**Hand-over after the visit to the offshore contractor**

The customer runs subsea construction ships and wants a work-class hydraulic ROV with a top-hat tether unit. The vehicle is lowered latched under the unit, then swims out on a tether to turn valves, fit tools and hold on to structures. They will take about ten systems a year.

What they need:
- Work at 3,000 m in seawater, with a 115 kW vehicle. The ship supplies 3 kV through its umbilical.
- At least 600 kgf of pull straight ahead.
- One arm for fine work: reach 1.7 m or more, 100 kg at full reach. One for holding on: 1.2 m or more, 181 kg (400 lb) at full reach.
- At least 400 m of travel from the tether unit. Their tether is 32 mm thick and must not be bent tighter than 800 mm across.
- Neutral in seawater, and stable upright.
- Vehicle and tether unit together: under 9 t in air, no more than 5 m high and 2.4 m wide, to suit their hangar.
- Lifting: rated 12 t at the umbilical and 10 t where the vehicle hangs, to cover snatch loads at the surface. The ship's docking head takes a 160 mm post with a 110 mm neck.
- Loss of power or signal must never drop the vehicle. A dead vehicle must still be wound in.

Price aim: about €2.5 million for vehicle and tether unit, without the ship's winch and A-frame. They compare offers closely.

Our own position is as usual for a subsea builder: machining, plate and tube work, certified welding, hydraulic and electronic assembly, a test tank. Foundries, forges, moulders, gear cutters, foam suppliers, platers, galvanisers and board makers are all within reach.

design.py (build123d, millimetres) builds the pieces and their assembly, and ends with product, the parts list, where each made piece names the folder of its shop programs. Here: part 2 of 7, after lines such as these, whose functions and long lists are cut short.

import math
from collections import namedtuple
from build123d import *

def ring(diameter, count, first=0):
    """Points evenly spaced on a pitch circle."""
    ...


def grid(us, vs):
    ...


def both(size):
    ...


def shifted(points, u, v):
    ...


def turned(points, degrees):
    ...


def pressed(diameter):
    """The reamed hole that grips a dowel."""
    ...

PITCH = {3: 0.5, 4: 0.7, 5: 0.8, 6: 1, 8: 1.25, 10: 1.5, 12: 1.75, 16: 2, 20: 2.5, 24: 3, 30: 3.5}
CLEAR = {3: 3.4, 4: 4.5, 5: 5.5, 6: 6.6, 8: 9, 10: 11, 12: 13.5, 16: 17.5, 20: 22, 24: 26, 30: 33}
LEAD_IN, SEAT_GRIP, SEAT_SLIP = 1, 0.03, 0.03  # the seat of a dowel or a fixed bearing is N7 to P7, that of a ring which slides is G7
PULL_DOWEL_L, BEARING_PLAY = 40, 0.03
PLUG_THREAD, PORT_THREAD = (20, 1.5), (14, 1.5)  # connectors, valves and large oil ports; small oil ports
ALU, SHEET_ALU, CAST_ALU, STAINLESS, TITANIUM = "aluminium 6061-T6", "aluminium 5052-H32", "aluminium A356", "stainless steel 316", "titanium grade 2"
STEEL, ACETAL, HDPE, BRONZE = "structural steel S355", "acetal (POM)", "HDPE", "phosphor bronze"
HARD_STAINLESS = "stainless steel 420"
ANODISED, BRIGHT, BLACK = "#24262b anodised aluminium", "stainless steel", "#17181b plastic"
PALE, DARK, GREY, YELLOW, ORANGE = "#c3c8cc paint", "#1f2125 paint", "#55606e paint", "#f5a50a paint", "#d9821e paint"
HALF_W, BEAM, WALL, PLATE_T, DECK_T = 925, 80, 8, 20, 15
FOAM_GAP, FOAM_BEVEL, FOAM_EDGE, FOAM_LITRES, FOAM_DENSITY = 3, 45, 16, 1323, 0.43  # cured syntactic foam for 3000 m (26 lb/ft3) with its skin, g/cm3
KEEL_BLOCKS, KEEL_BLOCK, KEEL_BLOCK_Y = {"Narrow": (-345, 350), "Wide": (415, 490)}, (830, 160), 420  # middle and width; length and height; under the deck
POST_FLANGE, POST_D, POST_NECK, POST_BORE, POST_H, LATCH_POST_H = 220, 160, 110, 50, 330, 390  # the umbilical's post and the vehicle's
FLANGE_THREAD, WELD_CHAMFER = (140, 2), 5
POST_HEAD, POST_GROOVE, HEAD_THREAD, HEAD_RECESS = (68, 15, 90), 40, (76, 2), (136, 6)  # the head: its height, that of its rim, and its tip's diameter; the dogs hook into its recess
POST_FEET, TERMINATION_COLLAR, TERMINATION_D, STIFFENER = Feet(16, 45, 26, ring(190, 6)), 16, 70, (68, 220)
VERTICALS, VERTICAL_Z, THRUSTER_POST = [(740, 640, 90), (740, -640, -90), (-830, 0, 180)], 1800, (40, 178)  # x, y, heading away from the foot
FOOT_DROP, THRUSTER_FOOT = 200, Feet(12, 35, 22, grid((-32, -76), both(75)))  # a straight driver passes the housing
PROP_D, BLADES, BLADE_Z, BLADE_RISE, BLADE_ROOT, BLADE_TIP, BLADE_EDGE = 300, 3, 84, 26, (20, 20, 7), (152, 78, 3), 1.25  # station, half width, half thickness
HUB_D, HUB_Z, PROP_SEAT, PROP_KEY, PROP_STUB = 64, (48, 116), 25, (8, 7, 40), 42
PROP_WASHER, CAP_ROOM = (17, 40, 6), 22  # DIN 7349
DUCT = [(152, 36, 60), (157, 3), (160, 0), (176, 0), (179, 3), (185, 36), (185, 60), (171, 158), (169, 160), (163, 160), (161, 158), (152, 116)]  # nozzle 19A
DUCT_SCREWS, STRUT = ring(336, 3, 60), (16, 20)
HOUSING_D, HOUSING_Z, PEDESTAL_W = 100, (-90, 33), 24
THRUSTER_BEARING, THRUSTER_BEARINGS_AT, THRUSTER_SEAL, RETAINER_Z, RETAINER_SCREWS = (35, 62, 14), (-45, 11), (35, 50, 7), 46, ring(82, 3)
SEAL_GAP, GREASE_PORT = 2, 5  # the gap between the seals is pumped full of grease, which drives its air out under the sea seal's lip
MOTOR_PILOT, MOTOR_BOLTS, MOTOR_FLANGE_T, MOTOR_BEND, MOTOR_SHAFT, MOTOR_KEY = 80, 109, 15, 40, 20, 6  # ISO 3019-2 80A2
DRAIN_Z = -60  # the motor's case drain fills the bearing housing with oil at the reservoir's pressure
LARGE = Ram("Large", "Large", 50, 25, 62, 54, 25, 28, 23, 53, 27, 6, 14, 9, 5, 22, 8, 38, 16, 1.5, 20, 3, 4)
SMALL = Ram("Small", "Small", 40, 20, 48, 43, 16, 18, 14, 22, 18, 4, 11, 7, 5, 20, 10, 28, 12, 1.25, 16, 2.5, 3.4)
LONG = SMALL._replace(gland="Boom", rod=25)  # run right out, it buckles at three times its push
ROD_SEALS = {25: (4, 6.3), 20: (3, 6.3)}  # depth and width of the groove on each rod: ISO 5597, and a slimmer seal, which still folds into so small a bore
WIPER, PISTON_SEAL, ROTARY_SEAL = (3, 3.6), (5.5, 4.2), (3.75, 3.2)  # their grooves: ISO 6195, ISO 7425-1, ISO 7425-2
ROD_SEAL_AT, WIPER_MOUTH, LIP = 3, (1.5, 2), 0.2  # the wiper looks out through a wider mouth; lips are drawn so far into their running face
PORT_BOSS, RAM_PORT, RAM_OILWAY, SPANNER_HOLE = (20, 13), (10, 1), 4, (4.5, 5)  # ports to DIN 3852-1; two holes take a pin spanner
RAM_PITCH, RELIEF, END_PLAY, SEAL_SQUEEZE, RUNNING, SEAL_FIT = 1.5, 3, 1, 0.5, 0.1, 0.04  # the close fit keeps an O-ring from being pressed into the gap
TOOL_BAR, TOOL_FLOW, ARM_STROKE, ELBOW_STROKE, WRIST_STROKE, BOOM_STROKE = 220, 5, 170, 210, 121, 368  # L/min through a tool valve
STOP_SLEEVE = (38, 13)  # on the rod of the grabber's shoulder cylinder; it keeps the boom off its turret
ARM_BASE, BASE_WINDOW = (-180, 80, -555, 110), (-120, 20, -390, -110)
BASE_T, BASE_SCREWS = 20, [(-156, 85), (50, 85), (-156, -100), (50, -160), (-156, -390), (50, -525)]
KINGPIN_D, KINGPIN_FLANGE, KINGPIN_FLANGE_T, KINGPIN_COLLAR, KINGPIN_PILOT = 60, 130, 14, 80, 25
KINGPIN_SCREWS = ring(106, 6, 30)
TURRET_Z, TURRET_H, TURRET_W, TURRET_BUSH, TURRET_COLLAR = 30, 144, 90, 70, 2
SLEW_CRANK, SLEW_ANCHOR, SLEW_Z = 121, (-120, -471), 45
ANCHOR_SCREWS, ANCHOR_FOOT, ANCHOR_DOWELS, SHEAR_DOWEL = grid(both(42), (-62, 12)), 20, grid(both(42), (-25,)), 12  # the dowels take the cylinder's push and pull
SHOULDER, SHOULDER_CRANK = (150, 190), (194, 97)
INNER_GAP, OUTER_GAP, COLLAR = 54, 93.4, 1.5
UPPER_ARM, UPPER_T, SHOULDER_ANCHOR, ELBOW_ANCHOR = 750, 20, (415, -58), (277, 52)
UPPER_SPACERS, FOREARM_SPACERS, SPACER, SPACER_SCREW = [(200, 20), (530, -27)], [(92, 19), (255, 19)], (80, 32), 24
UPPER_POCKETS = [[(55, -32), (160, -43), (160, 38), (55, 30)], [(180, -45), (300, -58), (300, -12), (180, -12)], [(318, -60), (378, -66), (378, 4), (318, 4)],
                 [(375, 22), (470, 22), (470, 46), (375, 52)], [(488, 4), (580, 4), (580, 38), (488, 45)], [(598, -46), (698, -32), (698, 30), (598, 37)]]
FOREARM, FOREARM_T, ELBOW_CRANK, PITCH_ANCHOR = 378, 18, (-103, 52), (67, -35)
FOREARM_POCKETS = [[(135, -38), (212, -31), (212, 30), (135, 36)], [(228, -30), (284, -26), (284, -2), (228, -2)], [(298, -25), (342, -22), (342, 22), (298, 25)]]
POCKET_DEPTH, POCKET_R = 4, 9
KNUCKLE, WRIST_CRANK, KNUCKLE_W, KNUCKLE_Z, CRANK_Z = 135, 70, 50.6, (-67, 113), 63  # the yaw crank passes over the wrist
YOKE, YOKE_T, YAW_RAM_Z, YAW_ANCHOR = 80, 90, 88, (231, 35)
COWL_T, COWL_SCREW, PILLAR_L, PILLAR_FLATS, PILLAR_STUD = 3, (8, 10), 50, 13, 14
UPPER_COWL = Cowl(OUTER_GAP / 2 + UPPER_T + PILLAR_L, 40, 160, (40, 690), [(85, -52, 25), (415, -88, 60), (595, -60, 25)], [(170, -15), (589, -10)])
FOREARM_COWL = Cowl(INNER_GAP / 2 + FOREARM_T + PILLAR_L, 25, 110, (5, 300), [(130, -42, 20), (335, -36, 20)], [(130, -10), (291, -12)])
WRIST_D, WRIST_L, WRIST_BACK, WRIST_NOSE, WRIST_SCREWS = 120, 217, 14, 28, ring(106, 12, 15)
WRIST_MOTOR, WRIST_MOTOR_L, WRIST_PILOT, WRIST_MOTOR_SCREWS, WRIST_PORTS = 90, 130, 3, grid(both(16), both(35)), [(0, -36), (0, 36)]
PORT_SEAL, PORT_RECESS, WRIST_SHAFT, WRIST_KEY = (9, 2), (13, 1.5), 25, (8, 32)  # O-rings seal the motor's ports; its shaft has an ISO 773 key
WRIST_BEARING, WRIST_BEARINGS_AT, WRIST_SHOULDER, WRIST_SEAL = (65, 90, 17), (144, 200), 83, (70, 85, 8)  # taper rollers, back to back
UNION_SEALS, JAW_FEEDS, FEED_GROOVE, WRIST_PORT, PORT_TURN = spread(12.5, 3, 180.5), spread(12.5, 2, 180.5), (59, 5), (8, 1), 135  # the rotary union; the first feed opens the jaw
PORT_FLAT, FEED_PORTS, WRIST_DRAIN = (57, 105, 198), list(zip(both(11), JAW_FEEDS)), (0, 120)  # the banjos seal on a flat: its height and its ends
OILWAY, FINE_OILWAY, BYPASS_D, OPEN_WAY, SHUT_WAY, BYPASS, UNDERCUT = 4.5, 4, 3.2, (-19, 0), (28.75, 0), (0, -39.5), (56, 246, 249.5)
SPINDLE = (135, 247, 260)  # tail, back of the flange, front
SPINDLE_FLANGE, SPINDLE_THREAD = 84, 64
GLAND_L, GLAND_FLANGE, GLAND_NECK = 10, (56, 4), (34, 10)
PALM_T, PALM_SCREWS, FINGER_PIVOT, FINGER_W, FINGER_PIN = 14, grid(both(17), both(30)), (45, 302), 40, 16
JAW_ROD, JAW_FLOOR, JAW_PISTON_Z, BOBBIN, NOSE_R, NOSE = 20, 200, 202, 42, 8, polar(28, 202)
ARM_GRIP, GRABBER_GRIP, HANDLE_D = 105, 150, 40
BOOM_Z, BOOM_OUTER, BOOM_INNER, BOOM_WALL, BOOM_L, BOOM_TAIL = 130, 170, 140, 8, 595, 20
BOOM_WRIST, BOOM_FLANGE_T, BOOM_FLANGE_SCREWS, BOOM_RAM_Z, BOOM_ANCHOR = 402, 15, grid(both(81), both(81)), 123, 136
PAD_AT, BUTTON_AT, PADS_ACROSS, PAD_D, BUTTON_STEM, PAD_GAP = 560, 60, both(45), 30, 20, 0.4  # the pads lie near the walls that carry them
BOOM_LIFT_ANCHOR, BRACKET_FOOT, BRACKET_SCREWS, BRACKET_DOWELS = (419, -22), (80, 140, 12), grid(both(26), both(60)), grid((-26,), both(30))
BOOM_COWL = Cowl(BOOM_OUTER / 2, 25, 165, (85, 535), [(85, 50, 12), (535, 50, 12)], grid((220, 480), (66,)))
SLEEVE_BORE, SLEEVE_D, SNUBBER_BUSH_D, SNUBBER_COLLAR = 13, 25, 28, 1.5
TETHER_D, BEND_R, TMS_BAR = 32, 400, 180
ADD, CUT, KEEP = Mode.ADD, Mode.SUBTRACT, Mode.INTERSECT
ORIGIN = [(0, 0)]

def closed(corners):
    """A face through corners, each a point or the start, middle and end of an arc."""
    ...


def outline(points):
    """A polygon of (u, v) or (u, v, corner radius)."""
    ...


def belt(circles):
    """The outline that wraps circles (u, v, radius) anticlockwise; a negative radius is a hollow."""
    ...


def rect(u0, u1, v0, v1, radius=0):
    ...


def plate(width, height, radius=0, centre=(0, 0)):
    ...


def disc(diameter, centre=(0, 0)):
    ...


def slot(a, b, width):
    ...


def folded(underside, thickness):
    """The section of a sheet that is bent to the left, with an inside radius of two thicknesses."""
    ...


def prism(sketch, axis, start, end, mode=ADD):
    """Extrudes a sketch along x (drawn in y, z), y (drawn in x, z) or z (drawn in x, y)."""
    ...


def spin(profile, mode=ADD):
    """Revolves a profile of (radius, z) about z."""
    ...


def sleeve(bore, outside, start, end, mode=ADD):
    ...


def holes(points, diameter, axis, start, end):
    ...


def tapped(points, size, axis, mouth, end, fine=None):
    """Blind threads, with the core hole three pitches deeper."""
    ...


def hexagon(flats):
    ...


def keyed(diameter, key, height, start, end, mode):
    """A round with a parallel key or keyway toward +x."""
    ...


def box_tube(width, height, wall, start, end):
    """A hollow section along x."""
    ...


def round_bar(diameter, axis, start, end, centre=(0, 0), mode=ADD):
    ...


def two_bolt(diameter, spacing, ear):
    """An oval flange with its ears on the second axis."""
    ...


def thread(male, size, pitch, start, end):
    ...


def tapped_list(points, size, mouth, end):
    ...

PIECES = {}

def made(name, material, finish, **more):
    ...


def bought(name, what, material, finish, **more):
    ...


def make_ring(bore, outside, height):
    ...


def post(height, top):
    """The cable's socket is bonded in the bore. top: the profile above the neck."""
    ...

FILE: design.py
def head_profile(level):
    """Its cone pushes the latch dogs aside."""
    height, rim, tip = POST_HEAD
    return [(POST_D / 2, level), (POST_D / 2, level + rim), (tip / 2, level + height)]


def make_umbilical_post():
    level = POST_H - POST_HEAD[0]
    with BuildPart() as piece:
        post(POST_H, [(POST_NECK / 2, level), *head_profile(level)])
    return piece.part


HEAD_Z = LATCH_POST_H - POST_HEAD[0]
HEAD_SEAT, HEAD_RELIEF = HEAD_Z + HEAD_RECESS[1], 2 * HEAD_THREAD[1]


def make_latch_post():
    stub, relief = HEAD_THREAD[0] / 2, HEAD_SEAT + HEAD_RELIEF
    with BuildPart() as piece:
        post(LATCH_POST_H, [(POST_NECK / 2, HEAD_SEAT), (stub - 1.5, HEAD_SEAT), (stub - 1.5, relief), (stub, relief), (stub, LATCH_POST_H - LEAD_IN), (stub - LEAD_IN, LATCH_POST_H)])
    return piece.part


def make_latch_head():
    """It is screwed down on the post's shoulder, and a ring of weld locks it."""
    bore, (recess, depth) = HEAD_THREAD[0] / 2, HEAD_RECESS
    with BuildPart() as head:
        spin([(bore, depth), (recess / 2, depth), (recess / 2, 0), *head_profile(0), (bore, POST_HEAD[0])])
    return head.part


def make_bend_stiffener():
    """Its spigot is bonded in the post."""
    (root, length), bore, spigot = STIFFENER, TETHER_D / 2 + 0.2, POST_BORE / 2 - 0.3
    with BuildPart() as cone:
        spin([(bore, POST_H - LATCH_POST_H), (spigot, POST_H - LATCH_POST_H), (spigot, 0), (root / 2, 0), (bore + 2, length), (bore, length)])
    return cone.part


def make_cable_termination():
    """Its collar bears on the post's underside."""
    with BuildPart() as socket:
        spin([(0, -TERMINATION_COLLAR), (TERMINATION_D / 2, -TERMINATION_COLLAR), (TERMINATION_D / 2, 0), (POST_BORE / 2 - 0.3, 0), (POST_BORE / 2 - 0.3, POST_H), (0, POST_H)])
    return socket.part


for name in ("Skid", "End beam", "Bow rail", "Aft post", "Front plate", "Hoop rung", "Sonar guard"):
    made(name, ALU, PALE)
made("Bow hoop", "aluminium 6061-T4", PALE)
for name in ("Floor beam", "Keel beam", "Front post", "Centre post", "Top rail", "Roof beam", "Lift beam", "Lamp bar", "Camera post", "Camera pad", "Sonar hanger", "Sonar shelf", "Arm plinth", "Deck", "Roof", "Rack", "Thruster post", "Thruster gusset"):
    made(name, ALU, DARK)
for name in ("Long fender", "Short fender", "End fender"):
    made(name, HDPE, BLACK)
for name in ("Lift spacer", "Lift pad", "Lift plate"):
    made(name, STAINLESS, BRIGHT)
POST_STUB = thread(True, *FLANGE_THREAD, 0, POST_FEET.grip - RELIEF)
made("Umbilical post", STAINLESS, BRIGHT, threads=[POST_STUB])
made("Latch post", STAINLESS, BRIGHT, threads=[POST_STUB, thread(True, *HEAD_THREAD, HEAD_SEAT + HEAD_RELIEF, LATCH_POST_H)])
made("Post flange", STAINLESS, BRIGHT, threads=[thread(False, *FLANGE_THREAD, WELD_CHAMFER, POST_FEET.grip)])
made("Latch head", STAINLESS, BRIGHT, threads=[thread(False, *HEAD_THREAD, HEAD_RECESS[1], POST_HEAD[0])])
bought("Bend stiffener", "polyurethane bend stiffener for a 32 mm tether", "TPU", "#d9b81c plastic")
for side in ("Port", "Starboard"):
    bought(f"{side} buoyancy block", f"{side.lower()} buoyancy module of cured syntactic foam for 3000 m, milled and skinned", "epoxy resin", YELLOW, grams=round(FOAM_DENSITY * 1000 * FOAM_LITRES))
for name, (_, width) in KEEL_BLOCKS.items():  # they have the same skin
    bought(f"{name} keel block", f"syntactic foam block {width}x{KEEL_BLOCK[0]}x{KEEL_BLOCK[1]} for 3000 m, milled and skinned", "epoxy resin", BLACK, grams=round(FOAM_DENSITY * width * math.prod(KEEL_BLOCK) / 1000, -2))
bought("Cable termination", "potted armour socket with connector for power and fibre, 3.3 kV, 12 t", STAINLESS, BRIGHT, grams=3500)
made("Trim plate", STEEL, ORANGE)
bought("Anode", "bolt-on zinc anode 440x90x22", "zinc", "#aab2b8 zinc")


# ================================================================ Thrusters
def thruster_casting():
    back, front = HOUSING_Z
    width, depth = STRUT
    prism(two_bolt(HOUSING_D + 4, MOTOR_BOLTS, 12), "z", back, 0)
    round_bar(HOUSING_D, "z", 0, front)
    foot, half = THRUSTER_FOOT.grip - FOOT_DROP, THRUSTER_POST[1] / 2
    prism(outline([(0, PEDESTAL_W / 2), (foot, PEDESTAL_W / 2, 10), (foot, half, 3), (-FOOT_DROP, half, 3), (-FOOT_DROP, -half, 3), (foot, -half, 3), (foot, -PEDESTAL_W / 2, 10), (0, -PEDESTAL_W / 2)]), "z", back, 0)
    prism([belt([(0, 0, width), (*tip, 11)]) for tip in DUCT_SCREWS[::2]], "z", -depth, 0)


def flange_seal(pilot, cord, face, inward):
    """The recess of an O-ring that lies round a motor's or pump's pilot."""
    holes(ORIGIN, round(pilot + 2.7 * cord), "z", face, face + inward * 0.8 * cord)


def make_thruster_housing():
    """The rear bearing slips through the front one's seat, and is pressed only into its own."""
    (back, front), (_, outside, width), rear = HOUSING_Z, THRUSTER_BEARING, THRUSTER_BEARINGS_AT[0]
    slip = (outside + SEAT_SLIP) / 2
    with BuildPart() as housing:
        thruster_casting()
        holes(ORIGIN, outside - 8, "z", back, front)
        holes(ORIGIN, outside - SEAT_GRIP, "z", rear, front)
        spin([(0, rear + width), (slip, rear + width), (slip, front - LEAD_IN), (slip + LEAD_IN, front), (0, front)], CUT)
        holes(ORIGIN, MOTOR_PILOT, "z", back, back + 8)
        flange_seal(MOTOR_PILOT, 2, back, 1)
        holes([(0, DRAIN_Z)], PORT_THREAD[0], "x", 0, HOUSING_D)  # for a taper-threaded tee
        tapped(grid((0,), both(MOTOR_BOLTS / 2)), 10, "z", back, back + 22)
        tapped(RETAINER_SCREWS, 6, "z", front, front - 14)
        holes(DUCT_SCREWS, CLEAR[8], "z", back, 0)
        holes([(y, z) for z, y in THRUSTER_FOOT.points], CLEAR[12], "x", -FOOT_DROP, THRUSTER_FOOT.grip - FOOT_DROP)
    return housing.part


def make_duct():
    with BuildPart() as duct:
        spin(DUCT)
        tapped(DUCT_SCREWS, 8, "z", 0, 22)
    return duct.part


def blade_section(station, half, thick):
    """Two arcs between blunt edges, across x; the chord rises toward +y."""
    edge = lambda side, skin: Vector(side * half, BLADE_Z + side * BLADE_RISE + skin * BLADE_EDGE)
    crown = lambda skin: Vector(0, BLADE_Z + skin * thick)
    return Pos(station, 0, 0) * (Plane.YZ * closed([(edge(-1, -1), crown(-1), edge(1, -1)), (edge(1, 1), crown(1), edge(-1, 1))]))


def propeller_casting():
    for k in range(BLADES):
        loft([Rot(0, 0, 360 * k / BLADES) * blade_section(*row) for row in (BLADE_ROOT, BLADE_TIP)], ruled=True)
    round_bar(PROP_D, "z", *HUB_Z, mode=KEEP)
    round_bar(HUB_D, "z", *HUB_Z)


def make_propeller():
    with BuildPart() as propeller:
        propeller_casting()
        keyed(PROP_SEAT, PROP_KEY[0], 3.3, *HUB_Z, CUT)
    return propeller.part


KEY_Z, SHAFT_TAIL = (sum(HUB_Z) - PROP_KEY[2]) / 2, HOUSING_Z[0] + 14


def make_thruster_shaft():
    (bore, _, width), (rear, front), seat_end = THRUSTER_BEARING, THRUSTER_BEARINGS_AT, HUB_Z[1] - 2
    seat_r = (PROP_SEAT - 0.04) / 2
    with BuildPart() as shaft:
        spin([(0, SHAFT_TAIL), (bore / 2 - LEAD_IN, SHAFT_TAIL), (bore / 2, SHAFT_TAIL + LEAD_IN), (bore / 2, rear + width), (21, rear + width), (21, front), (bore / 2, front), (bore / 2, HUB_Z[0] - LEAD_IN),
              (bore / 2 - LEAD_IN, HUB_Z[0]), (seat_r, HUB_Z[0]), (seat_r, seat_end - LEAD_IN), (seat_r - LEAD_IN, seat_end), *[(r, seat_end + z) for r, z in stub_profile(16, PITCH[16], PROP_STUB)], (0, seat_end + PROP_STUB)])
        keyed(MOTOR_SHAFT, MOTOR_KEY, 2.8, SHAFT_TAIL, SHAFT_TAIL + 32, CUT)
        holes(ORIGIN, MOTOR_SHAFT, "z", SHAFT_TAIL, SHAFT_TAIL + 38)
        width, _, length = PROP_KEY
        prism(slot((0, KEY_Z + width / 2), (0, KEY_Z + length - width / 2), width), "x", PROP_SEAT / 2 - 4, PROP_SEAT, CUT)
    return shaft.part


RETAINER_BACK = THRUSTER_BEARINGS_AT[1] + THRUSTER_BEARING[2] + 0.2
RETAINER_SEAL = (THRUSTER_BEARING[1] - 3.2, 2, HOUSING_Z[1] - 4)  # O-ring's bore, cord and level
GREASE_Z = RETAINER_Z - THRUSTER_SEAL[2] - SEAL_GAP / 2


def make_seal_retainer():
    spigot, face, pocket = (THRUSTER_BEARING[1] - RUNNING) / 2, HOUSING_Z[1], RETAINER_Z - 2 * THRUSTER_SEAL[2] - SEAL_GAP
    with BuildPart() as retainer:
        spin([(27, RETAINER_BACK), (spigot - 0.5, RETAINER_BACK), (spigot, RETAINER_BACK + 0.5), (spigot, face), (HOUSING_D / 2, face), (HOUSING_D / 2, RETAINER_Z - 2), (HOUSING_D / 2 - 2, RETAINER_Z),
              (THRUSTER_SEAL[1] / 2 + 0.5, RETAINER_Z), (THRUSTER_SEAL[1] / 2, RETAINER_Z - 0.5), (THRUSTER_SEAL[1] / 2, pocket), (21, pocket), (21, RETAINER_BACK + 1), (27, RETAINER_BACK + 1)])
        sleeve(RETAINER_SEAL[0], HOUSING_D, *[RETAINER_SEAL[2] + side for side in both(1.4)], CUT)
        holes(RETAINER_SCREWS, CLEAR[6], "z", face, RETAINER_Z)
        tapped([(0, GREASE_Z)], GREASE_PORT, "y", HOUSING_D / 2, HOUSING_D / 2 - 10)
        holes([(0, GREASE_Z)], 2.5, "y", 0, HOUSING_D / 2)
    return retainer.part


def make_propeller_cap():
    """Goes on the shaft's thread behind the nut, with thread lock."""
    with BuildPart() as cap:
        spin([(26, 0), (HUB_D / 2, 0), (HUB_D / 2, 14), (24, 42), (10, 56), (0, 56), (0, CAP_ROOM), (26, CAP_ROOM)])
        tapped(ORIGIN, 16, "z", CAP_ROOM, PROP_STUB + 2)
    return cap.part


def make_propeller_washer(): return make_ring(*PROP_WASHER)


MOTOR_KNEE, MOTOR_BARREL = -75, 135


def make_thruster_motor():
    """The flange stands on z = 0; the barrel leans toward +x."""
    with BuildPart() as motor:
        prism(two_bolt(HOUSING_D, MOTOR_BOLTS, 12), "z", -MOTOR_FLANGE_T, 0)
        round_bar(MOTOR_PILOT - RUNNING, "z", 0, 7)
        spin([(0, 0), (42, 0), (42, MOTOR_KNEE), (0, MOTOR_KNEE)])
        with Locations(Pos(0, 0, MOTOR_KNEE) * Rot(0, 180 - MOTOR_BEND, 0)):
            Sphere(44)
            Cylinder(41, MOTOR_BARREL - 40, align=(Align.CENTER, Align.CENTER, Align.MIN))
            with Locations((0, 0, MOTOR_BARREL - 22)):
                Box(84, 96, 44)
        holes(ORIGIN, MOTOR_SHAFT + RUNNING, "z", -30, 7)
        holes(grid((0,), both(MOTOR_BOLTS / 2)), CLEAR[10], "z", -MOTOR_FLANGE_T, 0)
    return motor.part


def make_thruster_motor_shaft():
    with BuildPart() as shaft:
        round_bar(MOTOR_SHAFT - 0.02, "z", -30, 44)
        prism(rect(0, MOTOR_SHAFT / 2 + 2.5, *both(MOTOR_KEY / 2 - 0.01)), "z", 14, 44)
    return shaft.part


made("Thruster housing", CAST_ALU, ANODISED)
made("Propeller", CAST_ALU, "#3a3d42 anodised aluminium")
made("Duct", CAST_ALU, ANODISED)
made("Propeller cap", ALU, ANODISED, threads=[thread(False, 16, PITCH[16], CAP_ROOM, PROP_STUB + 2)])
bought("Propeller washer", "DIN 7349 heavy washer M16", STAINLESS, BRIGHT)
made("Seal retainer", ALU, ANODISED)
made("Thruster shaft", STAINLESS, BRIGHT, threads=[thread(True, 16, PITCH[16], HUB_Z[1] - 2 + RELIEF, HUB_Z[1] - 2 + PROP_STUB)])
bought("Thruster motor", "bent-axis piston motor 28 cc, 90 N m at 207 bar, 1500 rpm", "cast iron", DARK, grams=9000)
bought("Thruster motor shaft", PIECES["Thruster motor"]["bought"], "alloy steel 42CrMo4", "steel")
bought("Oil seal", "NBR lip seal 35x50x7", "rubber NBR", "black rubber")
bought("Sea seal", "PTFE lip seal 35x50x7", "rubber FKM", "black rubber")
bought("Key 8x7x40", "ISO 773 parallel key 8x7x40", STAINLESS, BRIGHT)


# ================================================================ Cylinders: z runs from the cap's pin toward the rod, the pins lie along y
def plug_length(ram):
    return ram.screw + ram.land + ram.nose


def barrel_length(ram, stroke):
    return 2 * plug_length(ram) + ram.piston + stroke + 2 * END_PLAY


def rod_length(ram, stroke):
    return plug_length(ram) + ram.collar + stroke + 2 * END_PLAY


def shut_length(ram, stroke):
    return ram.lug + ram.flange + barrel_length(ram, stroke) + ram.collar + END_PLAY + ram.reach


def seal_depth(ram):
    return ram.cord - SEAL_SQUEEZE


def plug_profile(ram, z):
    """Thread, seal land and nose of a cap or gland, from the barrel's end at z."""
    crest, land, end = ram.thread / 2, (ram.bore - SEAL_FIT) / 2, z + ram.screw + ram.land
    seal, root = end - ram.land / 2, ram.bore / 2 - seal_depth(ram)
    return [(crest - 1.1, z), (crest - 1.1, z + RELIEF), (crest, z + RELIEF), (crest, z + ram.screw - 1.5), (crest - 1, z + ram.screw - 0.5), (land, z + ram.screw - 0.5),
            (land, seal - ram.groove / 2), (root, seal - ram.groove / 2), (root, seal + ram.groove / 2), (land, seal + ram.groove / 2), (land, end - 0.5), (land - 0.5, end), (land - 4, end), (land - 4, end + ram.nose)]


def cylinder_cap(ram):
    with BuildPart() as cap:
        prism(outline([(-ram.eye, ram.lug), (-ram.eye, -ram.eye, ram.eye), (ram.eye, -ram.eye, ram.eye), (ram.eye, ram.lug)]), "y", *both(ram.width / 2))
        prism(disc(ram.outside), "z", -ram.eye, ram.lug, KEEP)
        spin([(0, ram.lug), (ram.outside / 2, ram.lug), (ram.outside / 2, ram.lug + ram.flange), *plug_profile(ram, ram.lug + ram.flange), (0, ram.lug + ram.flange + plug_length(ram))])
        holes(ORIGIN, ram.bush, "y", *both(ram.outside))
    return cap.part


def rod_grooves(rod, face, outward, seal_at):
    """For the wiper behind a gland's outer face, and for the rod seal, whose heel lies at seal_at."""
    (mouth, length), (depth, width) = WIPER_MOUTH, ROD_SEALS[rod]
    sleeve(0, rod + 2 * mouth, face, face - outward * length, CUT)
    sleeve(0, rod + 2 * WIPER[0], face - outward * length, face - outward * (length + WIPER[1]), CUT)
    sleeve(0, rod + 2 * depth, seal_at, seal_at - outward * width, CUT)


def spanner_holes(circle, face, inward):
    holes(ring(circle, 2), SPANNER_HOLE[0], "z", face, face + inward * SPANNER_HOLE[1])


def cylinder_gland(ram):
    """z = 0 on the barrel's end, +z into the barrel. Its bronze guides the rod."""
    bore = (ram.rod + RUNNING) / 2
    with BuildPart() as gland:
        spin([(bore, -ram.collar), (ram.outside / 2 - 2, -ram.collar), (ram.outside / 2, 2 - ram.collar), (ram.outside / 2, 0), *plug_profile(ram, 0), (bore + 0.5, plug_length(ram)), (bore, plug_length(ram) - 0.5)])
        rod_grooves(ram.rod, -ram.collar, -1, ROD_SEAL_AT)
        spanner_holes(ram.thread - 4, -ram.collar, 1)
    return gland.part


def port_levels(ram, stroke):
    first = plug_length(ram) - ram.nose / 2
    return first, barrel_length(ram, stroke) - first


def cylinder_barrel(ram, stroke):
    length = barrel_length(ram, stroke)
    mouth = [(ram.thread / 2, 0), (ram.thread / 2, ram.screw - RELIEF), (ram.thread / 2 + 0.3, ram.screw - RELIEF), (ram.thread / 2 + 0.3, ram.screw), (ram.thread / 2 - 0.54 * RAM_PITCH, ram.screw), (ram.bore / 2, ram.screw + 1.5)]
    with BuildPart() as barrel:
        spin([(ram.outside / 2, length), (ram.outside / 2, 0), *mouth, *[(r, length - z) for r, z in mouth[::-1]]])
        holes([(0, z) for z in port_levels(ram, stroke)], RAM_OILWAY, "x", 0, ram.outside)
    return barrel.part


def port_boss(ram):
    """Sits on the barrel, whose axis is z; the bore is honed after it is welded on."""
    width, height = PORT_BOSS
    with BuildPart() as boss:
        prism(rect(0, ram.outside / 2 + height, *both(width / 2)) - disc(ram.outside), "z", *both(width / 2))
        holes(ORIGIN, RAM_PORT[0], "x", 0, ram.outside)
    return boss.part


def stub_profile(size, pitch, length):
    """A threaded stub with its relief, from the shoulder outward."""
    root = size / 2 - 0.75 * pitch
    return [(root, 0), (root, RELIEF), (size / 2, RELIEF), (size / 2, length - 1), (size / 2 - 1, length)]


def cylinder_rod(ram, stroke):
    length, stub = rod_length(ram, stroke), [(ram.rod / 2, -0.5), (ram.rod / 2 - 0.5, 0), *stub_profile(ram.stub, ram.stub_pitch, ram.stub_length), (0, ram.stub_length)]
    with BuildPart() as rod:
        spin([*[(r, -z) for r, z in stub[::-1]], *[(r, length + z) for r, z in stub]])
    return rod.part


def cylinder_piston(ram):
    """A pin spanner turns it against the rod's eye, which draws both threads tight."""
    land = (ram.bore - RUNNING) / 2
    with BuildPart() as piston:
        spin([(ram.stub / 2, 0), (land - LEAD_IN, 0), (land, LEAD_IN), (land, ram.piston - LEAD_IN), (land - LEAD_IN, ram.piston), (ram.stub / 2, ram.piston)])
        sleeve(ram.bore - 2 * PISTON_SEAL[0], ram.bore, *[ram.piston / 2 + side for side in both(PISTON_SEAL[1] / 2)], CUT)
        spanner_holes((ram.bore + ram.stub) / 2, 0, 1)
    return piston.part


def cylinder_eye(ram):
    neck = ram.rod / 2 + 2
    with BuildPart() as eye:
        prism(belt([(0, 0, ram.eye), (-neck, -ram.reach, 0), (neck, -ram.reach, 0)]), "y", *both(ram.width / 2))
        holes(ORIGIN, ram.bush, "y", *both(ram.width))
        holes(ORIGIN, ram.stub, "z", -ram.reach, 0)
    return eye.part


def make_shoulder_stop_sleeve(): return make_ring(pressed(LARGE.rod), *STOP_SLEEVE)
def make_large_cylinder_cap(): return cylinder_cap(LARGE)
def make_small_cylinder_cap(): return cylinder_cap(SMALL)
def make_large_cylinder_gland(): return cylinder_gland(LARGE)
def make_small_cylinder_gland(): return cylinder_gland(SMALL)
def make_boom_cylinder_gland(): return cylinder_gland(LONG)
def make_large_port_boss(): return port_boss(LARGE)
def make_small_port_boss(): return port_boss(SMALL)
def make_large_piston(): return cylinder_piston(LARGE)
def make_small_piston(): return cylinder_piston(SMALL)
def make_large_rod_eye(): return cylinder_eye(LARGE)
def make_small_rod_eye(): return cylinder_eye(SMALL)
def make_arm_cylinder_barrel(): return cylinder_barrel(LARGE, ARM_STROKE)
def make_elbow_cylinder_barrel(): return cylinder_barrel(LARGE, ELBOW_STROKE)
def make_wrist_cylinder_barrel(): return cylinder_barrel(SMALL, WRIST_STROKE)
def make_boom_cylinder_barrel(): return cylinder_barrel(LONG, BOOM_STROKE)
def make_arm_cylinder_rod(): return cylinder_rod(LARGE, ARM_STROKE)
def make_elbow_cylinder_rod(): return cylinder_rod(LARGE, ELBOW_STROKE)
def make_wrist_cylinder_rod(): return cylinder_rod(SMALL, WRIST_STROKE)
def make_boom_cylinder_rod(): return cylinder_rod(LONG, BOOM_STROKE)


for ram in (LARGE, SMALL):
    made(f"{ram.name} cylinder cap", STAINLESS, BRIGHT, threads=[thread(True, ram.thread, RAM_PITCH, ram.lug + ram.flange + RELIEF, ram.lug + ram.flange + ram.screw - 0.5)])
    made(f"{ram.name} port boss", STAINLESS, DARK)
    made(f"{ram.name} piston", BRONZE, "bronze", threads=[thread(False, ram.stub, ram.stub_pitch, 0, ram.piston)])
    made(f"{ram.name} rod eye", STAINLESS, BRIGHT, threads=[thread(False, ram.stub, ram.stub_pitch, -ram.reach, -ram.bush / 2)])
    bought(f"{ram.name} eye bush", f"bronze-backed PTFE bush {ram.pin}x{ram.bush}x{ram.width}, 140 MPa", BRONZE, "bronze")
made("Shoulder stop sleeve", BRONZE, "bronze")
for size, ram, stroke in (("Arm", LARGE, ARM_STROKE), ("Elbow", LARGE, ELBOW_STROKE), ("Wrist", SMALL, WRIST_STROKE), ("Boom", LONG, BOOM_STROKE)):
    tube, bar = barrel_length(ram, stroke), rod_length(ram, stroke)
    made(f"{ram.gland} cylinder gland", BRONZE, "bronze", threads=[thread(True, ram.thread, RAM_PITCH, RELIEF, ram.screw - 0.5)])
    made(f"{size} cylinder barrel", STAINLESS, DARK, threads=[thread(False, ram.thread, RAM_PITCH, *ends) for ends in ((0, ram.screw - RELIEF), (tube, tube - ram.screw + RELIEF))])
    made(f"{size} cylinder rod", HARD_STAINLESS, "chrome", threads=[thread(True, ram.stub, ram.stub_pitch, *ends) for ends in ((-RELIEF, -ram.stub_length), (bar + RELIEF, bar + ram.stub_length))])

# ================================================================ Arms
def make_arm_base():
    with BuildPart() as base:
        prism(rect(*ARM_BASE, 25), "z", -BASE_T, 0)
        prism(rect(*BASE_WINDOW, 30), "z", -BASE_T, 0, CUT)
        holes(ORIGIN, KINGPIN_PILOT, "z", -BASE_T, 0)
        holes(KINGPIN_SCREWS + shifted(ANCHOR_SCREWS, *SLEW_ANCHOR), 10, "z", -BASE_T, 0)
        holes(shifted(ANCHOR_DOWELS, *SLEW_ANCHOR), pressed(SHEAR_DOWEL), "z", -BASE_T, 0)
        holes(BASE_SCREWS, CLEAR[12], "z", -BASE_T, 0)
    return base.part


KINGPIN_TOP = TURRET_Z + TURRET_H + TURRET_COLLAR + 0.3


def make_kingpin():
    pilot, journal, seat = (KINGPIN_PILOT - RUNNING) / 2, KINGPIN_D / 2, TURRET_Z - TURRET_COLLAR
    with BuildPart() as pin:
        spin([(0, -12), (pilot - LEAD_IN, -12), (pilot, LEAD_IN - 12), (pilot, 0), (KINGPIN_FLANGE / 2, 0), (KINGPIN_FLANGE / 2, KINGPIN_FLANGE_T), (KINGPIN_COLLAR / 2, KINGPIN_FLANGE_T),
              (KINGPIN_COLLAR / 2, seat), (journal, seat), (journal, KINGPIN_TOP - LEAD_IN), (journal - LEAD_IN, KINGPIN_TOP), (0, KINGPIN_TOP)])
        holes(KINGPIN_SCREWS, CLEAR[10], "z", 0, KINGPIN_FLANGE_T)
        tapped(ORIGIN, 16, "z", KINGPIN_TOP, KINGPIN_TOP - 28)
    return pin.part


def make_kingpin_cap():
    with BuildPart() as cap:
        spin([(CLEAR[16] / 2, 0), (KINGPIN_COLLAR / 2, 0), (KINGPIN_COLLAR / 2, 5), (KINGPIN_COLLAR / 2 - 3, 8), (CLEAR[16] / 2, 8)])
    return cap.part


def make_slew_anchor():
    """The clevis of the azimuth cylinder; the pin is the z axis, the cylinder leaves toward +y."""
    middle = TURRET_Z + SLEW_Z
    with BuildPart() as anchor:
        prism(rect(-55, 55, -75, 25, 10), "z", 0, ANCHOR_FOOT)
        prism(outline([(-24, -60, 8), (24, -60, 8), (24, 24, 24), (-24, 24, 24)]), "z", 0, middle + TURRET_W / 2)
        prism(rect(-30, 60, middle - INNER_GAP / 2, middle + INNER_GAP / 2, 9), "x", -30, 30, CUT)
        holes(ORIGIN, pressed(LARGE.pin), "z", 0, middle + TURRET_W)
        holes(ANCHOR_SCREWS, CLEAR[10], "z", 0, ANCHOR_FOOT)
        holes(ANCHOR_DOWELS, pressed(SHEAR_DOWEL), "z", 0, ANCHOR_FOOT)
    return anchor.part


def make_turret():
    half, tail = TURRET_W / 2, SLEW_CRANK + 28
    with BuildPart() as turret:
        prism(belt([(-tail, 0, 0), (70, 0, 0), (*SHOULDER_CRANK, 30), (*SHOULDER, 38), (50, TURRET_H + 20, -20), (-half, TURRET_H, 0), (-half - 12, TURRET_W + 12, -12), (-tail, TURRET_W, 0)]), "y", -half, half)
        prism(belt([(-SLEW_CRANK, 0, 27), (0, -half, 0), (260, -half, 0), (260, half, 0), (0, half, 0)]), "z", 0, 260, KEEP)
        prism(rect(-tail - 20, -42, SLEW_Z - INNER_GAP / 2, SLEW_Z + INNER_GAP / 2, 9), "y", -half, half, CUT)
        prism(rect(75, 280, -INNER_GAP / 2, INNER_GAP / 2, 12), "z", 0, 260, CUT)
        holes(ORIGIN, TURRET_BUSH, "z", 0, TURRET_H)
        holes([(-SLEW_CRANK, 0)], pressed(LARGE.pin), "z", 0, TURRET_W)
        holes([SHOULDER], LARGE.bush, "y", -half, half)
        holes([SHOULDER_CRANK], pressed(LARGE.pin), "y", -half, half)
    return turret.part


def spacer_screws(spacers):
    return [(x + side, z) for x, z in spacers for side in both(SPACER_SCREW)]


def pockets(outlines, thickness):
    for face in both(thickness / 2):
        prism([outline([(*p, POCKET_R) for p in points]) for points in outlines], "z", face, face - math.copysign(POCKET_DEPTH, face), CUT)


def make_upper_arm_plate():
    with BuildPart() as side:
        prism(belt([(0, 0, 45), (*SHOULDER_ANCHOR, 32), (UPPER_ARM, 0, 42), (*ELBOW_ANCHOR, 32)]), "z", *both(UPPER_T / 2))
        pockets(UPPER_POCKETS, UPPER_T)
        holes([(0, 0), SHOULDER_ANCHOR, ELBOW_ANCHOR, (UPPER_ARM, 0)], LARGE.pin, "z", *both(UPPER_T))
        holes(spacer_screws(UPPER_SPACERS), CLEAR[10], "z", *both(UPPER_T))
        holes(UPPER_COWL.screws, COWL_SCREW[0], "z", *both(UPPER_T))
    return side.part


def make_forearm_plate():
    with BuildPart() as side:
        prism(belt([(0, 0, 42), (*PITCH_ANCHOR, 26), (FOREARM, 0, 32), (*ELBOW_CRANK, 28)]), "z", *both(FOREARM_T / 2))
        pockets(FOREARM_POCKETS, FOREARM_T)
        for point, diameter in (((0, 0), LARGE.bush), (ELBOW_CRANK, pressed(LARGE.pin)), (PITCH_ANCHOR, SMALL.pin), ((FOREARM, 0), LARGE.bush)):
            holes([point], diameter, "z", *both(FOREARM_T))
        holes(spacer_screws(FOREARM_SPACERS), CLEAR[10], "z", *both(FOREARM_T))
        holes(FOREARM_COWL.screws, COWL_SCREW[0], "z", *both(FOREARM_T))
    return side.part


def cowl_section(cowl):
    """Its outside, across the link."""
    half, back, low = cowl.half + COWL_T, cowl.back + COWL_T, min(p[1] for p in cowl.side)
    return [(half, low), (half, back - cowl.bevel), (half - cowl.bevel, back), (cowl.bevel - half, back), (-half, back - cowl.bevel), (-half, low)]


def cowl_side(cowl):
    """Its ends are square as far down as the bends reach."""
    (rear, front), back, square = cowl.ends, cowl.back + COWL_T, cowl.back - cowl.bevel - 5 * COWL_T
    return outline([(rear, back), (rear, square, 15), *cowl.side, (front, square, 15), (front, back)] if cowl.side[0][0] != rear else [(rear, back), *cowl.side, (front, back)])


def link_cowl(cowl):
    with BuildPart() as shell:
        prism(folded(cowl_section(cowl), COWL_T), "x", cowl.ends[0], max(cowl.ends[1], cowl.side[-1][0]))
        prism(cowl_side(cowl), "y", *both(2 * cowl.half), KEEP)
        holes(cowl.screws, CLEAR[COWL_SCREW[0]], "y", *both(2 * cowl.half))
    return shell.part


def make_upper_arm_cowl(): return link_cowl(UPPER_COWL)
def make_forearm_cowl(): return link_cowl(FOREARM_COWL)
def make_boom_cowl(): return link_cowl(BOOM_COWL)


def make_cowl_pillar():
    with BuildPart() as pillar:
        prism(hexagon(PILLAR_FLATS), "z", 0, PILLAR_L)
        round_bar(COWL_SCREW[0], "z", -PILLAR_STUD, 0)
        holes(ORIGIN, COWL_SCREW[0], "z", PILLAR_L - PILLAR_STUD, PILLAR_L)
    return pillar.part


def link_spacer(gap):
    with BuildPart() as spacer:
        prism(plate(*SPACER, 6), "z", *both(gap / 2))
        for end in both(gap / 2):
            tapped(spacer_screws(ORIGIN), 10, "z", end, end - math.copysign(21, end))
    return spacer.part


def make_upper_arm_spacer(): return link_spacer(OUTER_GAP)
def make_forearm_spacer(): return link_spacer(INNER_GAP)


def make_anchor_spacer():
    """The forearm's first spacer; its cheeks carry the pin of the pitch cylinder close to the eye."""
    (x, z), (half_l, half_h), cheek = FOREARM_SPACERS[0], [size / 2 for size in SPACER], 15
    u, v = PITCH_ANCHOR[0] - x, PITCH_ANCHOR[1] - z
    with BuildPart() as spacer:
        prism(outline([(u - cheek, v - cheek, cheek), (u + cheek, v - cheek, cheek), (u + cheek, -half_h, 11), (half_l, -half_h, 6), (half_l, half_h, 6), (u - cheek, half_h, 6)]), "z", *both(INNER_GAP / 2))
        prism(rect(*both(100), -100, v + SMALL.eye + 6), "z", *both(EYE_GAP / 2), CUT)
        holes([(u, v)], pressed(SMALL.pin), "z", *both(INNER_GAP))
        for end in both(INNER_GAP / 2):
            tapped(spacer_screws(ORIGIN), 10, "z", end, end - math.copysign(21, end))
    return spacer.part


def pivot_pin(diameter, grip, screw):
    """The head stands on z = 0; a screw and washer keep the far end."""
    r, head, end = (diameter - RUNNING) / 2, diameter / 2 + 4, -grip - 0.3
    with BuildPart() as pin:
        spin([(0, end), (r - LEAD_IN, end), (r, end + LEAD_IN), (r, 0), (head, 0), (head, 4), (head - 1, 5), (0, 5)])
        tapped(ORIGIN, screw, "z", end, end + 2 * screw)
    return pin.part


PIVOTS = {"Upper arm pin": (LARGE.pin, OUTER_GAP + 2 * UPPER_T, 10)}


def make_upper_arm_pin(): return pivot_pin(*PIVOTS["Upper arm pin"])
def make_large_eye_sleeve(): return make_ring(LARGE.pin + 0.3, 36, (OUTER_GAP - LARGE.width) / 2 - 0.2)


YOKE_GAP, EYE_GAP = YOKE_T + 2 * COLLAR + 0.4, SMALL.width + 1


def make_wrist_knuckle():
    """The pitch axis is y; the yaw axis stands at x = KNUCKLE."""
    half, (low, high), root, ear = KNUCKLE_W / 2, KNUCKLE_Z, KNUCKLE - 37, 17
    side = -WRIST_CRANK - ear - 10
    with BuildPart() as knuckle:
        prism(belt([(0, 0, 30), (0, -WRIST_CRANK, ear), (60, low - 20, -20), (KNUCKLE + 40, low, 0), (KNUCKLE + 40, high, 0), (95, high - 15, 15), (22, 52, -20)]), "y", side, 40)
        prism(belt([(-40, -half, 0), (70, -half - 20, -20), (KNUCKLE, -WRIST_CRANK, ear), (KNUCKLE, 0, half), (-40, half, 0)]), "z", side, high, KEEP)
        prism(rect(0, KNUCKLE + 60, side, CRANK_Z), "y", side, -half, CUT)
        prism([rect(root, KNUCKLE + 60, *both(YOKE_GAP / 2), 11), rect(root + 10, KNUCKLE + 60, YAW_RAM_Z - EYE_GAP / 2, YAW_RAM_Z + EYE_GAP / 2, 11)], "y", side, 40, CUT)
        prism(rect(-60, 28, *both(EYE_GAP / 2), 11), "z", side, high, CUT)
        holes(ORIGIN, pressed(LARGE.pin), "y", -half, half)
        holes([(0, -WRIST_CRANK)], pressed(SMALL.pin), "y", -half, half)
        holes([(KNUCKLE, 0)], pressed(LARGE.pin), "z", low, high)
        holes([(KNUCKLE, -WRIST_CRANK)], pressed(SMALL.pin), "z", CRANK_Z, high)
    return knuckle.part


def wrist_back(screws):
    """The roll motor stands on its pilot, with an O-ring round each port and flange sealant round the screws."""
    spin([(0, -WRIST_BACK), (WRIST_D / 2, -WRIST_BACK), (WRIST_D / 2, 0), (WRIST_MOTOR / 2 + 0.45, 0), (WRIST_MOTOR / 2 + 0.45, WRIST_PILOT - 0.5), (WRIST_MOTOR / 2 - 0.05, WRIST_PILOT), (0, WRIST_PILOT)])
    holes(screws, CLEAR[6], "z", -WRIST_BACK, WRIST_PILOT)
    holes(WRIST_MOTOR_SCREWS, CLEAR[8], "z", -WRIST_BACK, WRIST_PILOT)
    holes(WRIST_PORTS, WRIST_PORT[0], "z", -WRIST_BACK, WRIST_PILOT)
    holes(WRIST_PORTS, PORT_RECESS[0], "z", WRIST_PILOT - PORT_RECESS[1], WRIST_PILOT)


def make_wrist_back_plate():
    with BuildPart() as back:
        wrist_back(WRIST_SCREWS[::2])
    return back.part


def make_wrist_yoke():
    with BuildPart() as yoke:
        wrist_back(WRIST_SCREWS)
        prism(outline([(-28, -WRIST_BACK), (-28, -YOKE - 28, 28), (28, -YOKE - 28, 28), (28, -WRIST_BACK)]), "x", *both(YOKE_T / 2))
        holes([(0, -YOKE)], LARGE.bush, "x", *both(YOKE_T))
    return yoke.part


def make_wrist_housing():
    """Full of oil from its drain line; both end faces take flange sealant. The land between the bearings is the rotary union for the jaw."""
    (bore, outside, width), (rear, front), (size, pitch) = WRIST_BEARING, WRIST_BEARINGS_AT, WRIST_PORT
    pocket, seat, land, skin = WRIST_MOTOR / 2 + 0.5, (outside - SEAT_GRIP) / 2, (bore + RUNNING) / 2, WRIST_D / 2
    with BuildPart() as housing:
        spin([(pocket, 0), (skin, 0), (skin, WRIST_L), (seat + 0.5, WRIST_L), (seat, WRIST_L - 0.5), (seat, front), (WRIST_SHOULDER / 2, front), (WRIST_SHOULDER / 2, front - 1), (land, front - 1),
              (land, rear + width + 1), (WRIST_SHOULDER / 2, rear + width + 1), (WRIST_SHOULDER / 2, rear + width), (seat, rear + width), (seat, rear), (pocket, rear - 1)])
        for z in UNION_SEALS:
            sleeve(0, bore + 2 * ROTARY_SEAL[0], *[z + side for side in both(ROTARY_SEAL[1] / 2)], CUT)
        for end, inward in ((0, 14), (WRIST_L, -14)):
            tapped(turned(WRIST_SCREWS, -PORT_TURN), 6, "z", end, end + inward)
        flat, *ends = PORT_FLAT
        prism(rect(*both(skin), *ends), "x", flat, WRIST_D, CUT)
        tapped(FEED_PORTS, size, "x", flat, flat - 10, pitch)
        holes(FEED_PORTS, OILWAY, "x", 0, flat)
        holes([WRIST_DRAIN], size, "x", 0, flat)
        holes([BYPASS], BYPASS_D, "z", rear + width, front)
    return housing.part


NOSE_FRONT = WRIST_L + WRIST_NOSE


def wrist_nose(face, pin, height):
    """The bearing cover with its seal seat, and a window for a cylinder's eye on a pin along x."""
    prism(face, "z", WRIST_L, NOSE_FRONT)
    prism(plate(EYE_GAP, 52, 6.5, (height, pin)), "z", WRIST_L, NOSE_FRONT, CUT)
    holes(ORIGIN, WRIST_SHOULDER - 2, "z", WRIST_L, NOSE_FRONT)
    holes(ORIGIN, WRIST_SEAL[1], "z", NOSE_FRONT - WRIST_SEAL[2], NOSE_FRONT)
    holes(WRIST_SCREWS, CLEAR[6], "z", WRIST_L, NOSE_FRONT)
    holes([(pin, WRIST_L + WRIST_NOSE / 2)], pressed(SMALL.pin), "x", height - PULL_DOWEL_L / 2 - 1, height + 30)


def make_wrist_nose():
    with BuildPart() as nose:
        wrist_nose(belt([(0, 0, WRIST_D / 2), (YAW_RAM_Z + 13, YAW_ANCHOR[1] - 26, 10), (YAW_RAM_Z + 13, YAW_ANCHOR[1] + 26, 10)]), YAW_ANCHOR[1], YAW_RAM_Z)
    return nose.part


def make_boom_nose():
    half, top = BOOM_FLANGE_SCREWS[-1][0] + 12, BOOM_RAM_Z + 23
    with BuildPart() as nose:
        wrist_nose(outline([(-half, -half, 12), (half, -half, 12), (half, -50, 10), (top, -34, 10), (top, 34, 10), (half, 50, 10), (half, half, 12), (-half, half, 12)]), 0, BOOM_RAM_Z)
        holes(BOOM_FLANGE_SCREWS, CLEAR[10], "z", WRIST_L, NOSE_FRONT)
    return nose.part


KEYWAY_END = SPINDLE[0] + WRIST_KEY[1] + 3


def make_wrist_spindle():
    """Its bore is the jaw's cylinder. One groove feeds the floor; the other, through the wall, feeds the undercut on the rod's side."""
    tail, back, front = SPINDLE
    seat, land, first = WRIST_BEARING[0] / 2, WRIST_SEAL[0] / 2, WRIST_BEARINGS_AT[0]
    with BuildPart() as spindle:
        spin([(0, tail), (SPINDLE_THREAD / 2 - 1, tail), (SPINDLE_THREAD / 2, tail + 1), (SPINDLE_THREAD / 2, first - 2), (SPINDLE_THREAD / 2 - 1.1, first - 2), (SPINDLE_THREAD / 2 - 1.1, first + 1), (seat, first + 1),
              (seat, WRIST_L), (land - 0.5, WRIST_L), (land, WRIST_L + 0.5), (land, back), (SPINDLE_FLANGE / 2, back), (SPINDLE_FLANGE / 2, front), (LARGE.bore / 2 + 0.6, front), (LARGE.bore / 2, front - 1.2),
              (LARGE.bore / 2, JAW_FLOOR), (0, JAW_FLOOR)])
        keyed(WRIST_SHAFT, WRIST_KEY[0], 3.3, tail, KEYWAY_END, CUT)
        holes(ORIGIN, WRIST_SHAFT, "z", tail, KEYWAY_END + 6)
        holes(PALM_SCREWS, 8, "z", front - 13, front)
        for z in JAW_FEEDS:
            sleeve(FEED_GROOVE[0], WRIST_D, *[z + side for side in both(FEED_GROOVE[1] / 2)], CUT)
        sleeve(0, *UNDERCUT, CUT)
        holes([(0, JAW_FEEDS[0])], FINE_OILWAY, "x", -WRIST_D, OPEN_WAY[0])
        holes([OPEN_WAY], OILWAY, "z", JAW_FEEDS[0] - 3, JAW_FLOOR)
        tapped([SHUT_WAY], 5, "z", front, front - 8)
        holes([SHUT_WAY], FINE_OILWAY, "z", WRIST_L, front)
        holes([SHUT_WAY], BYPASS_D, "z", JAW_FEEDS[1] - 4, WRIST_L)
    return spindle.part


def make_spindle_nut():
    """Sets the bearings' preload; it has holes for a pin socket, and takes thread lock."""
    length = WRIST_BEARINGS_AT[0] - SPINDLE[0]
    with BuildPart() as nut:
        spin([(SPINDLE_THREAD / 2, 0), (41, 0), (41, length - 1), (35.5, length - 1), (35.5, length), (SPINDLE_THREAD / 2, length)])
        spanner_holes(73, 0, 1)
    return nut.part


GLAND_SEALS, GLAND_FACE = (SPINDLE[2] - GLAND_L / 2, SPINDLE[2] - 0.5), SPINDLE[2] + GLAND_NECK[1]  # in the bore, on the rod


def make_jaw_gland():
    """Shuts the jaw's cylinder; its flange centres the palm."""
    base, land, bore, (flange, thick) = SPINDLE[2], (LARGE.bore - SEAL_FIT) / 2, (JAW_ROD + RUNNING) / 2, GLAND_FLANGE
    with BuildPart() as gland:
        spin([(bore, base - GLAND_L), (land - LEAD_IN, base - GLAND_L), (land, base - GLAND_L + LEAD_IN), (land, base), (flange / 2, base), (flange / 2, base + thick - 0.5), (flange / 2 - 0.5, base + thick),
              (GLAND_NECK[0] / 2, base + thick), (GLAND_NECK[0] / 2, GLAND_FACE), (bore, GLAND_FACE)])
        sleeve(LARGE.bore - 2 * seal_depth(LARGE), LARGE.bore, *[GLAND_SEALS[0] + side for side in both(LARGE.groove / 2)], CUT)
        rod_grooves(JAW_ROD, GLAND_FACE, 1, GLAND_SEALS[1])
    return gland.part


def make_oilway_plug():
    with BuildPart() as plug:
        round_bar(5, "z", -6, 0)
        prism(hexagon(2.5), "z", -3, 0, CUT)
    return plug.part


PALM_FACE = SPINDLE[2] + PALM_T


def make_palm():
    base, (x, z) = SPINDLE[2], FINGER_PIVOT
    with BuildPart() as palm:
        prism(belt([(-38, base, 0), (38, base, 0), (x, z, 17), (-x, z, 17)]), "y", *both(SPINDLE_FLANGE / 2))
        prism(rect(-70, 70, *both(FINGER_W / 2 + 0.3)), "z", PALM_FACE, z + 20, CUT)
        holes(ORIGIN, GLAND_FLANGE[0] + RUNNING, "z", base, base + GLAND_FLANGE[1])
        holes(ORIGIN, GLAND_NECK[0] + 1, "z", base, PALM_FACE)
        holes(ORIGIN, BOBBIN + 2, "z", PALM_FACE, z + 20)
        holes(PALM_SCREWS, CLEAR[8], "z", base, PALM_FACE)
        holes(PALM_SCREWS, 14, "z", PALM_FACE, z + 20)
        holes([(-x, z), (x, z)], pressed(FINGER_PIN), "y", *both(SPINDLE_FLANGE))
    return palm.part


BOBBIN_Z = FINGER_PIVOT[1] + NOSE[1]


def make_jaw_rod():
    """Drawn where it stands with the jaw shut; the fingers' noses ride in its groove."""
    shoulder, wall = JAW_PISTON_Z + LARGE.piston, NOSE_R + 0.1
    with BuildPart() as rod:
        spin([(0, shoulder - LARGE.stub_length), *[(r, shoulder - z) for r, z in stub_profile(LARGE.stub, LARGE.stub_pitch, LARGE.stub_length)[::-1]], (JAW_ROD / 2 - 0.5, shoulder), (JAW_ROD / 2, shoulder + 0.5),
              (JAW_ROD / 2, BOBBIN_Z - wall - 7), (BOBBIN / 2, BOBBIN_Z - wall - 7), (BOBBIN / 2, BOBBIN_Z + wall + 8), (0, BOBBIN_Z + wall + 8)])
        sleeve(16, BOBBIN, BOBBIN_Z - wall, BOBBIN_Z + wall, CUT)
        spanner_holes(BOBBIN - 12, BOBBIN_Z + wall + 8, -1)
    return rod.part


def finger(front):
    """The pivot is the y axis, the grip lies toward -x; front is the outline from the back of the boss round the tip."""
    prism(belt([(*NOSE, NOSE_R), (-13.6, -15.6, -4.2), (0, 0, 16), *front, (-23, 22, -8), (-20.7, 1.8, -4.2)]), "y", *both(FINGER_W / 2))
    holes(ORIGIN, FINGER_PIN + 2, "y", *both(FINGER_W))


def make_arm_finger():
    face = -FINGER_PIVOT[0] + 0.2
    with BuildPart() as piece:
        finger([(-12, 70, 12), (face + 6, ARM_GRIP + 16, 4), (face, ARM_GRIP + 20, 0), (face, 62, 0)])
        holes([(face - 0.2, z) for z in (ARM_GRIP - 27, ARM_GRIP)], 19.2, "y", *both(FINGER_W))  # seats for a 19 mm T-handle
    return piece.part


def hook():
    centre = -FINGER_PIVOT[0]
    finger([(-8, 110, 18), (centre + 16, GRABBER_GRIP + 8, 28), (centre - 7, GRABBER_GRIP + 25.5, 5), (centre, GRABBER_GRIP, -HANDLE_D / 2 - 0.2), (centre + 13, GRABBER_GRIP - 23, 5)])


def make_grabber_middle_finger():
    with BuildPart() as piece:
        hook()
        prism([rect(side * 10, side * 40, 100, 240, 11) for side in both(1)], "x", -80, 30, CUT)
    return piece.part


def make_grabber_twin_finger():
    with BuildPart() as piece:
        hook()
        prism(rect(-10.5, 10.5, 100, 240, 10.2), "x", -80, 30, CUT)
    return piece.part


def make_wrist_motor():
    with BuildPart() as motor:
        sleeve(0, WRIST_MOTOR, WRIST_PILOT, WRIST_PILOT + WRIST_MOTOR_L)
        holes(ORIGIN, WRIST_SHAFT + RUNNING, "z", WRIST_MOTOR_L / 2, WRIST_PILOT + WRIST_MOTOR_L)
        holes(WRIST_MOTOR_SCREWS, 8, "z", WRIST_PILOT, WRIST_PILOT + 16)
        holes(WRIST_PORTS, OILWAY, "z", WRIST_PILOT, WRIST_PILOT + 16)
    return motor.part


def make_wrist_motor_shaft():
    (width, length), start = WRIST_KEY, SPINDLE[0] + 1
    with BuildPart() as shaft:
        sleeve(0, WRIST_SHAFT - 0.02, WRIST_MOTOR_L / 2, start + length + 1)
        prism(rect(0, WRIST_SHAFT / 2 + 3, *both(width / 2 - 0.01)), "z", start, start + length)
    return shaft.part


def make_outer_boom():
    with BuildPart() as boom:
        box_tube(BOOM_OUTER, BOOM_OUTER, BOOM_WALL, 0, BOOM_L)
        for axis in "yz":
            holes(grid((PAD_AT,), PADS_ACROSS), PAD_D, axis, *both(BOOM_OUTER))
        holes(shifted(BRACKET_SCREWS, BOOM_ANCHOR, 0), 8, "z", 0, BOOM_OUTER)
        holes(shifted(BRACKET_DOWELS, BOOM_ANCHOR, 0), pressed(SHEAR_DOWEL), "z", 0, BOOM_OUTER)
        holes(BOOM_COWL.screws, COWL_SCREW[0], "y", *both(BOOM_OUTER))
    return boom.part


BOOM_FRONT = BOOM_WRIST + WRIST_L - BOOM_FLANGE_T


def make_inner_boom():
    with BuildPart() as boom:
        box_tube(BOOM_INNER, BOOM_INNER, BOOM_WALL, BOOM_TAIL, BOOM_FRONT)
        for axis in "yz":
            holes(grid((BUTTON_AT,), PADS_ACROSS), BUTTON_STEM, axis, *both(BOOM_INNER))
    return boom.part


def make_boom_flange():
    with BuildPart() as flange:
        prism(plate(*[2 * BOOM_FLANGE_SCREWS[-1][0] + 32] * 2, 16) - plate(*[BOOM_INNER - 2 * BOOM_WALL] * 2, 2), "z", 0, BOOM_FLANGE_T)  # the jaw's hoses lie in the corners
        holes(BOOM_FLANGE_SCREWS, 10, "z", 0, BOOM_FLANGE_T)
    return flange.part


def make_boom_cheek():
    top = BOOM_Z - BOOM_OUTER / 2
    with BuildPart() as cheek:
        prism(belt([(0, 0, 42), (*BOOM_LIFT_ANCHOR, 34), (520, top, 0), (0, top, 0)]), "z", *both(UPPER_T / 2))
        prism([outline([(*p, 12) for p in points]) for points in ([(70, -18), (200, -22), (200, 15), (70, 15)], [(230, -23), (360, -27), (360, 15), (230, 15)])], "z", *both(UPPER_T), CUT)
        holes([(0, 0), BOOM_LIFT_ANCHOR], LARGE.pin, "z", *both(UPPER_T))
    return cheek.part


def make_boom_bracket():
    """Stands on the outer boom and holds the cap of the extension cylinder, which leaves toward +x."""
    middle, (length, width, thickness) = BOOM_RAM_Z - BOOM_OUTER / 2, BRACKET_FOOT
    with BuildPart() as bracket:
        prism(plate(length, width, 10), "z", 0, thickness)
        prism(plate(28, width), "z", 0, middle + 23)
        prism(plate(44, EYE_GAP, 6.5, (0, middle)), "x", -20, 20, CUT)
        holes(ORIGIN, pressed(SMALL.pin), "z", 0, middle + 23)
        holes(BRACKET_SCREWS, CLEAR[8], "z", 0, thickness)
        holes(BRACKET_DOWELS, pressed(SHEAR_DOWEL), "z", 0, thickness)
    return bracket.part


PAD_T = (BOOM_OUTER - BOOM_INNER) / 2 - BOOM_WALL - PAD_GAP


def make_wear_button():
    stem = (BUTTON_STEM + 0.08) / 2
    with BuildPart() as button:
        spin([(0, 1 - BOOM_WALL), (stem - 0.7, 1 - BOOM_WALL), (stem, 2 - BOOM_WALL), (stem, 0), (PAD_D / 2, 0), (PAD_D / 2, PAD_T - 1), (PAD_D / 2 - 1, PAD_T), (0, PAD_T)])
    return button.part


def make_wear_screw():
    with BuildPart() as pad:
        sleeve(0, PAD_D, -PAD_T - BOOM_WALL, 4)
        prism(hexagon(14), "z", -4, 4, CUT)
    return pad.part


for name in ("Arm base", "Turret", "Upper arm plate", "Forearm plate", "Upper arm spacer", "Forearm spacer", "Anchor spacer", "Wrist knuckle", "Wrist yoke", "Wrist back plate", "Wrist housing", "Wrist nose", "Boom nose",
             "Outer boom", "Inner boom", "Boom flange", "Boom cheek", "Boom bracket", "Slew anchor", "Palm"):
    made(name, ALU, ANODISED)
for name in ("Kingpin", "Arm finger", "Grabber middle finger", "Grabber twin finger", *PIVOTS):
    made(name, HARD_STAINLESS, BRIGHT)
for name in ("Upper arm cowl", "Forearm cowl", "Boom cowl"):
    made(name, SHEET_ALU, ANODISED)
bought("Cowl pillar", f"hexagon standoff M{COWL_SCREW[0]}x{PILLAR_L}, male and female", STAINLESS, BRIGHT,
       threads=[thread(True, COWL_SCREW[0], PITCH[COWL_SCREW[0]], 0, -PILLAR_STUD), *tapped_list(ORIGIN, COWL_SCREW[0], PILLAR_L, PILLAR_L - PILLAR_STUD)])
made("Kingpin cap", STAINLESS, BRIGHT)
made("Jaw gland", BRONZE, "bronze")
bought("Oilway plug, thread lock", "ISO4026 M5x6", STAINLESS, BRIGHT)
for name in ("Large eye sleeve", "Wear button"):
    made(name, ACETAL, BLACK)
made("Wrist spindle", HARD_STAINLESS, BRIGHT, threads=[thread(True, SPINDLE_THREAD, RAM_PITCH, SPINDLE[0], WRIST_BEARINGS_AT[0] - 2)])
made("Spindle nut", BRONZE, "bronze", threads=[thread(False, SPINDLE_THREAD, RAM_PITCH, 0, WRIST_BEARINGS_AT[0] - SPINDLE[0])])
made("Jaw rod", HARD_STAINLESS, BRIGHT, threads=[thread(True, LARGE.stub, LARGE.stub_pitch, JAW_PISTON_Z + LARGE.piston - LARGE.stub_length, JAW_PISTON_Z + LARGE.piston - RELIEF)])
bought("Wear screw", "threaded wear pad M30x2 with locking patch", ACETAL, BLACK, threads=[thread(True, PAD_D, 2, 4, -PAD_T - BOOM_WALL)])
bought("Wrist motor", "orbital hydraulic motor 80 cc with end ports, 205 N m at 190 bar", "cast iron", DARK, grams=5200, threads=tapped_list(WRIST_MOTOR_SCREWS, 8, WRIST_PILOT, WRIST_PILOT + 16))
bought("Wrist motor shaft", PIECES["Wrist motor"]["bought"], "alloy steel 42CrMo4", "steel")
bought("Wrist lip seal", "NBR lip seal 70x85x8", "rubber NBR", "black rubber")
bought("Finger bush", f"bronze-backed PTFE bush {FINGER_PIN}x{FINGER_PIN + 2}x{FINGER_W}, 140 MPa", BRONZE, "bronze")
FLANGED = {"Kingpin bush": (KINGPIN_D, TURRET_BUSH, KINGPIN_COLLAR, 40, TURRET_COLLAR), "Link bush": (LARGE.pin, LARGE.bush, 35, 17.5, COLLAR), "Snubber bush": (SLEEVE_D, SNUBBER_BUSH_D, 35, PLATE_T, SNUBBER_COLLAR)}
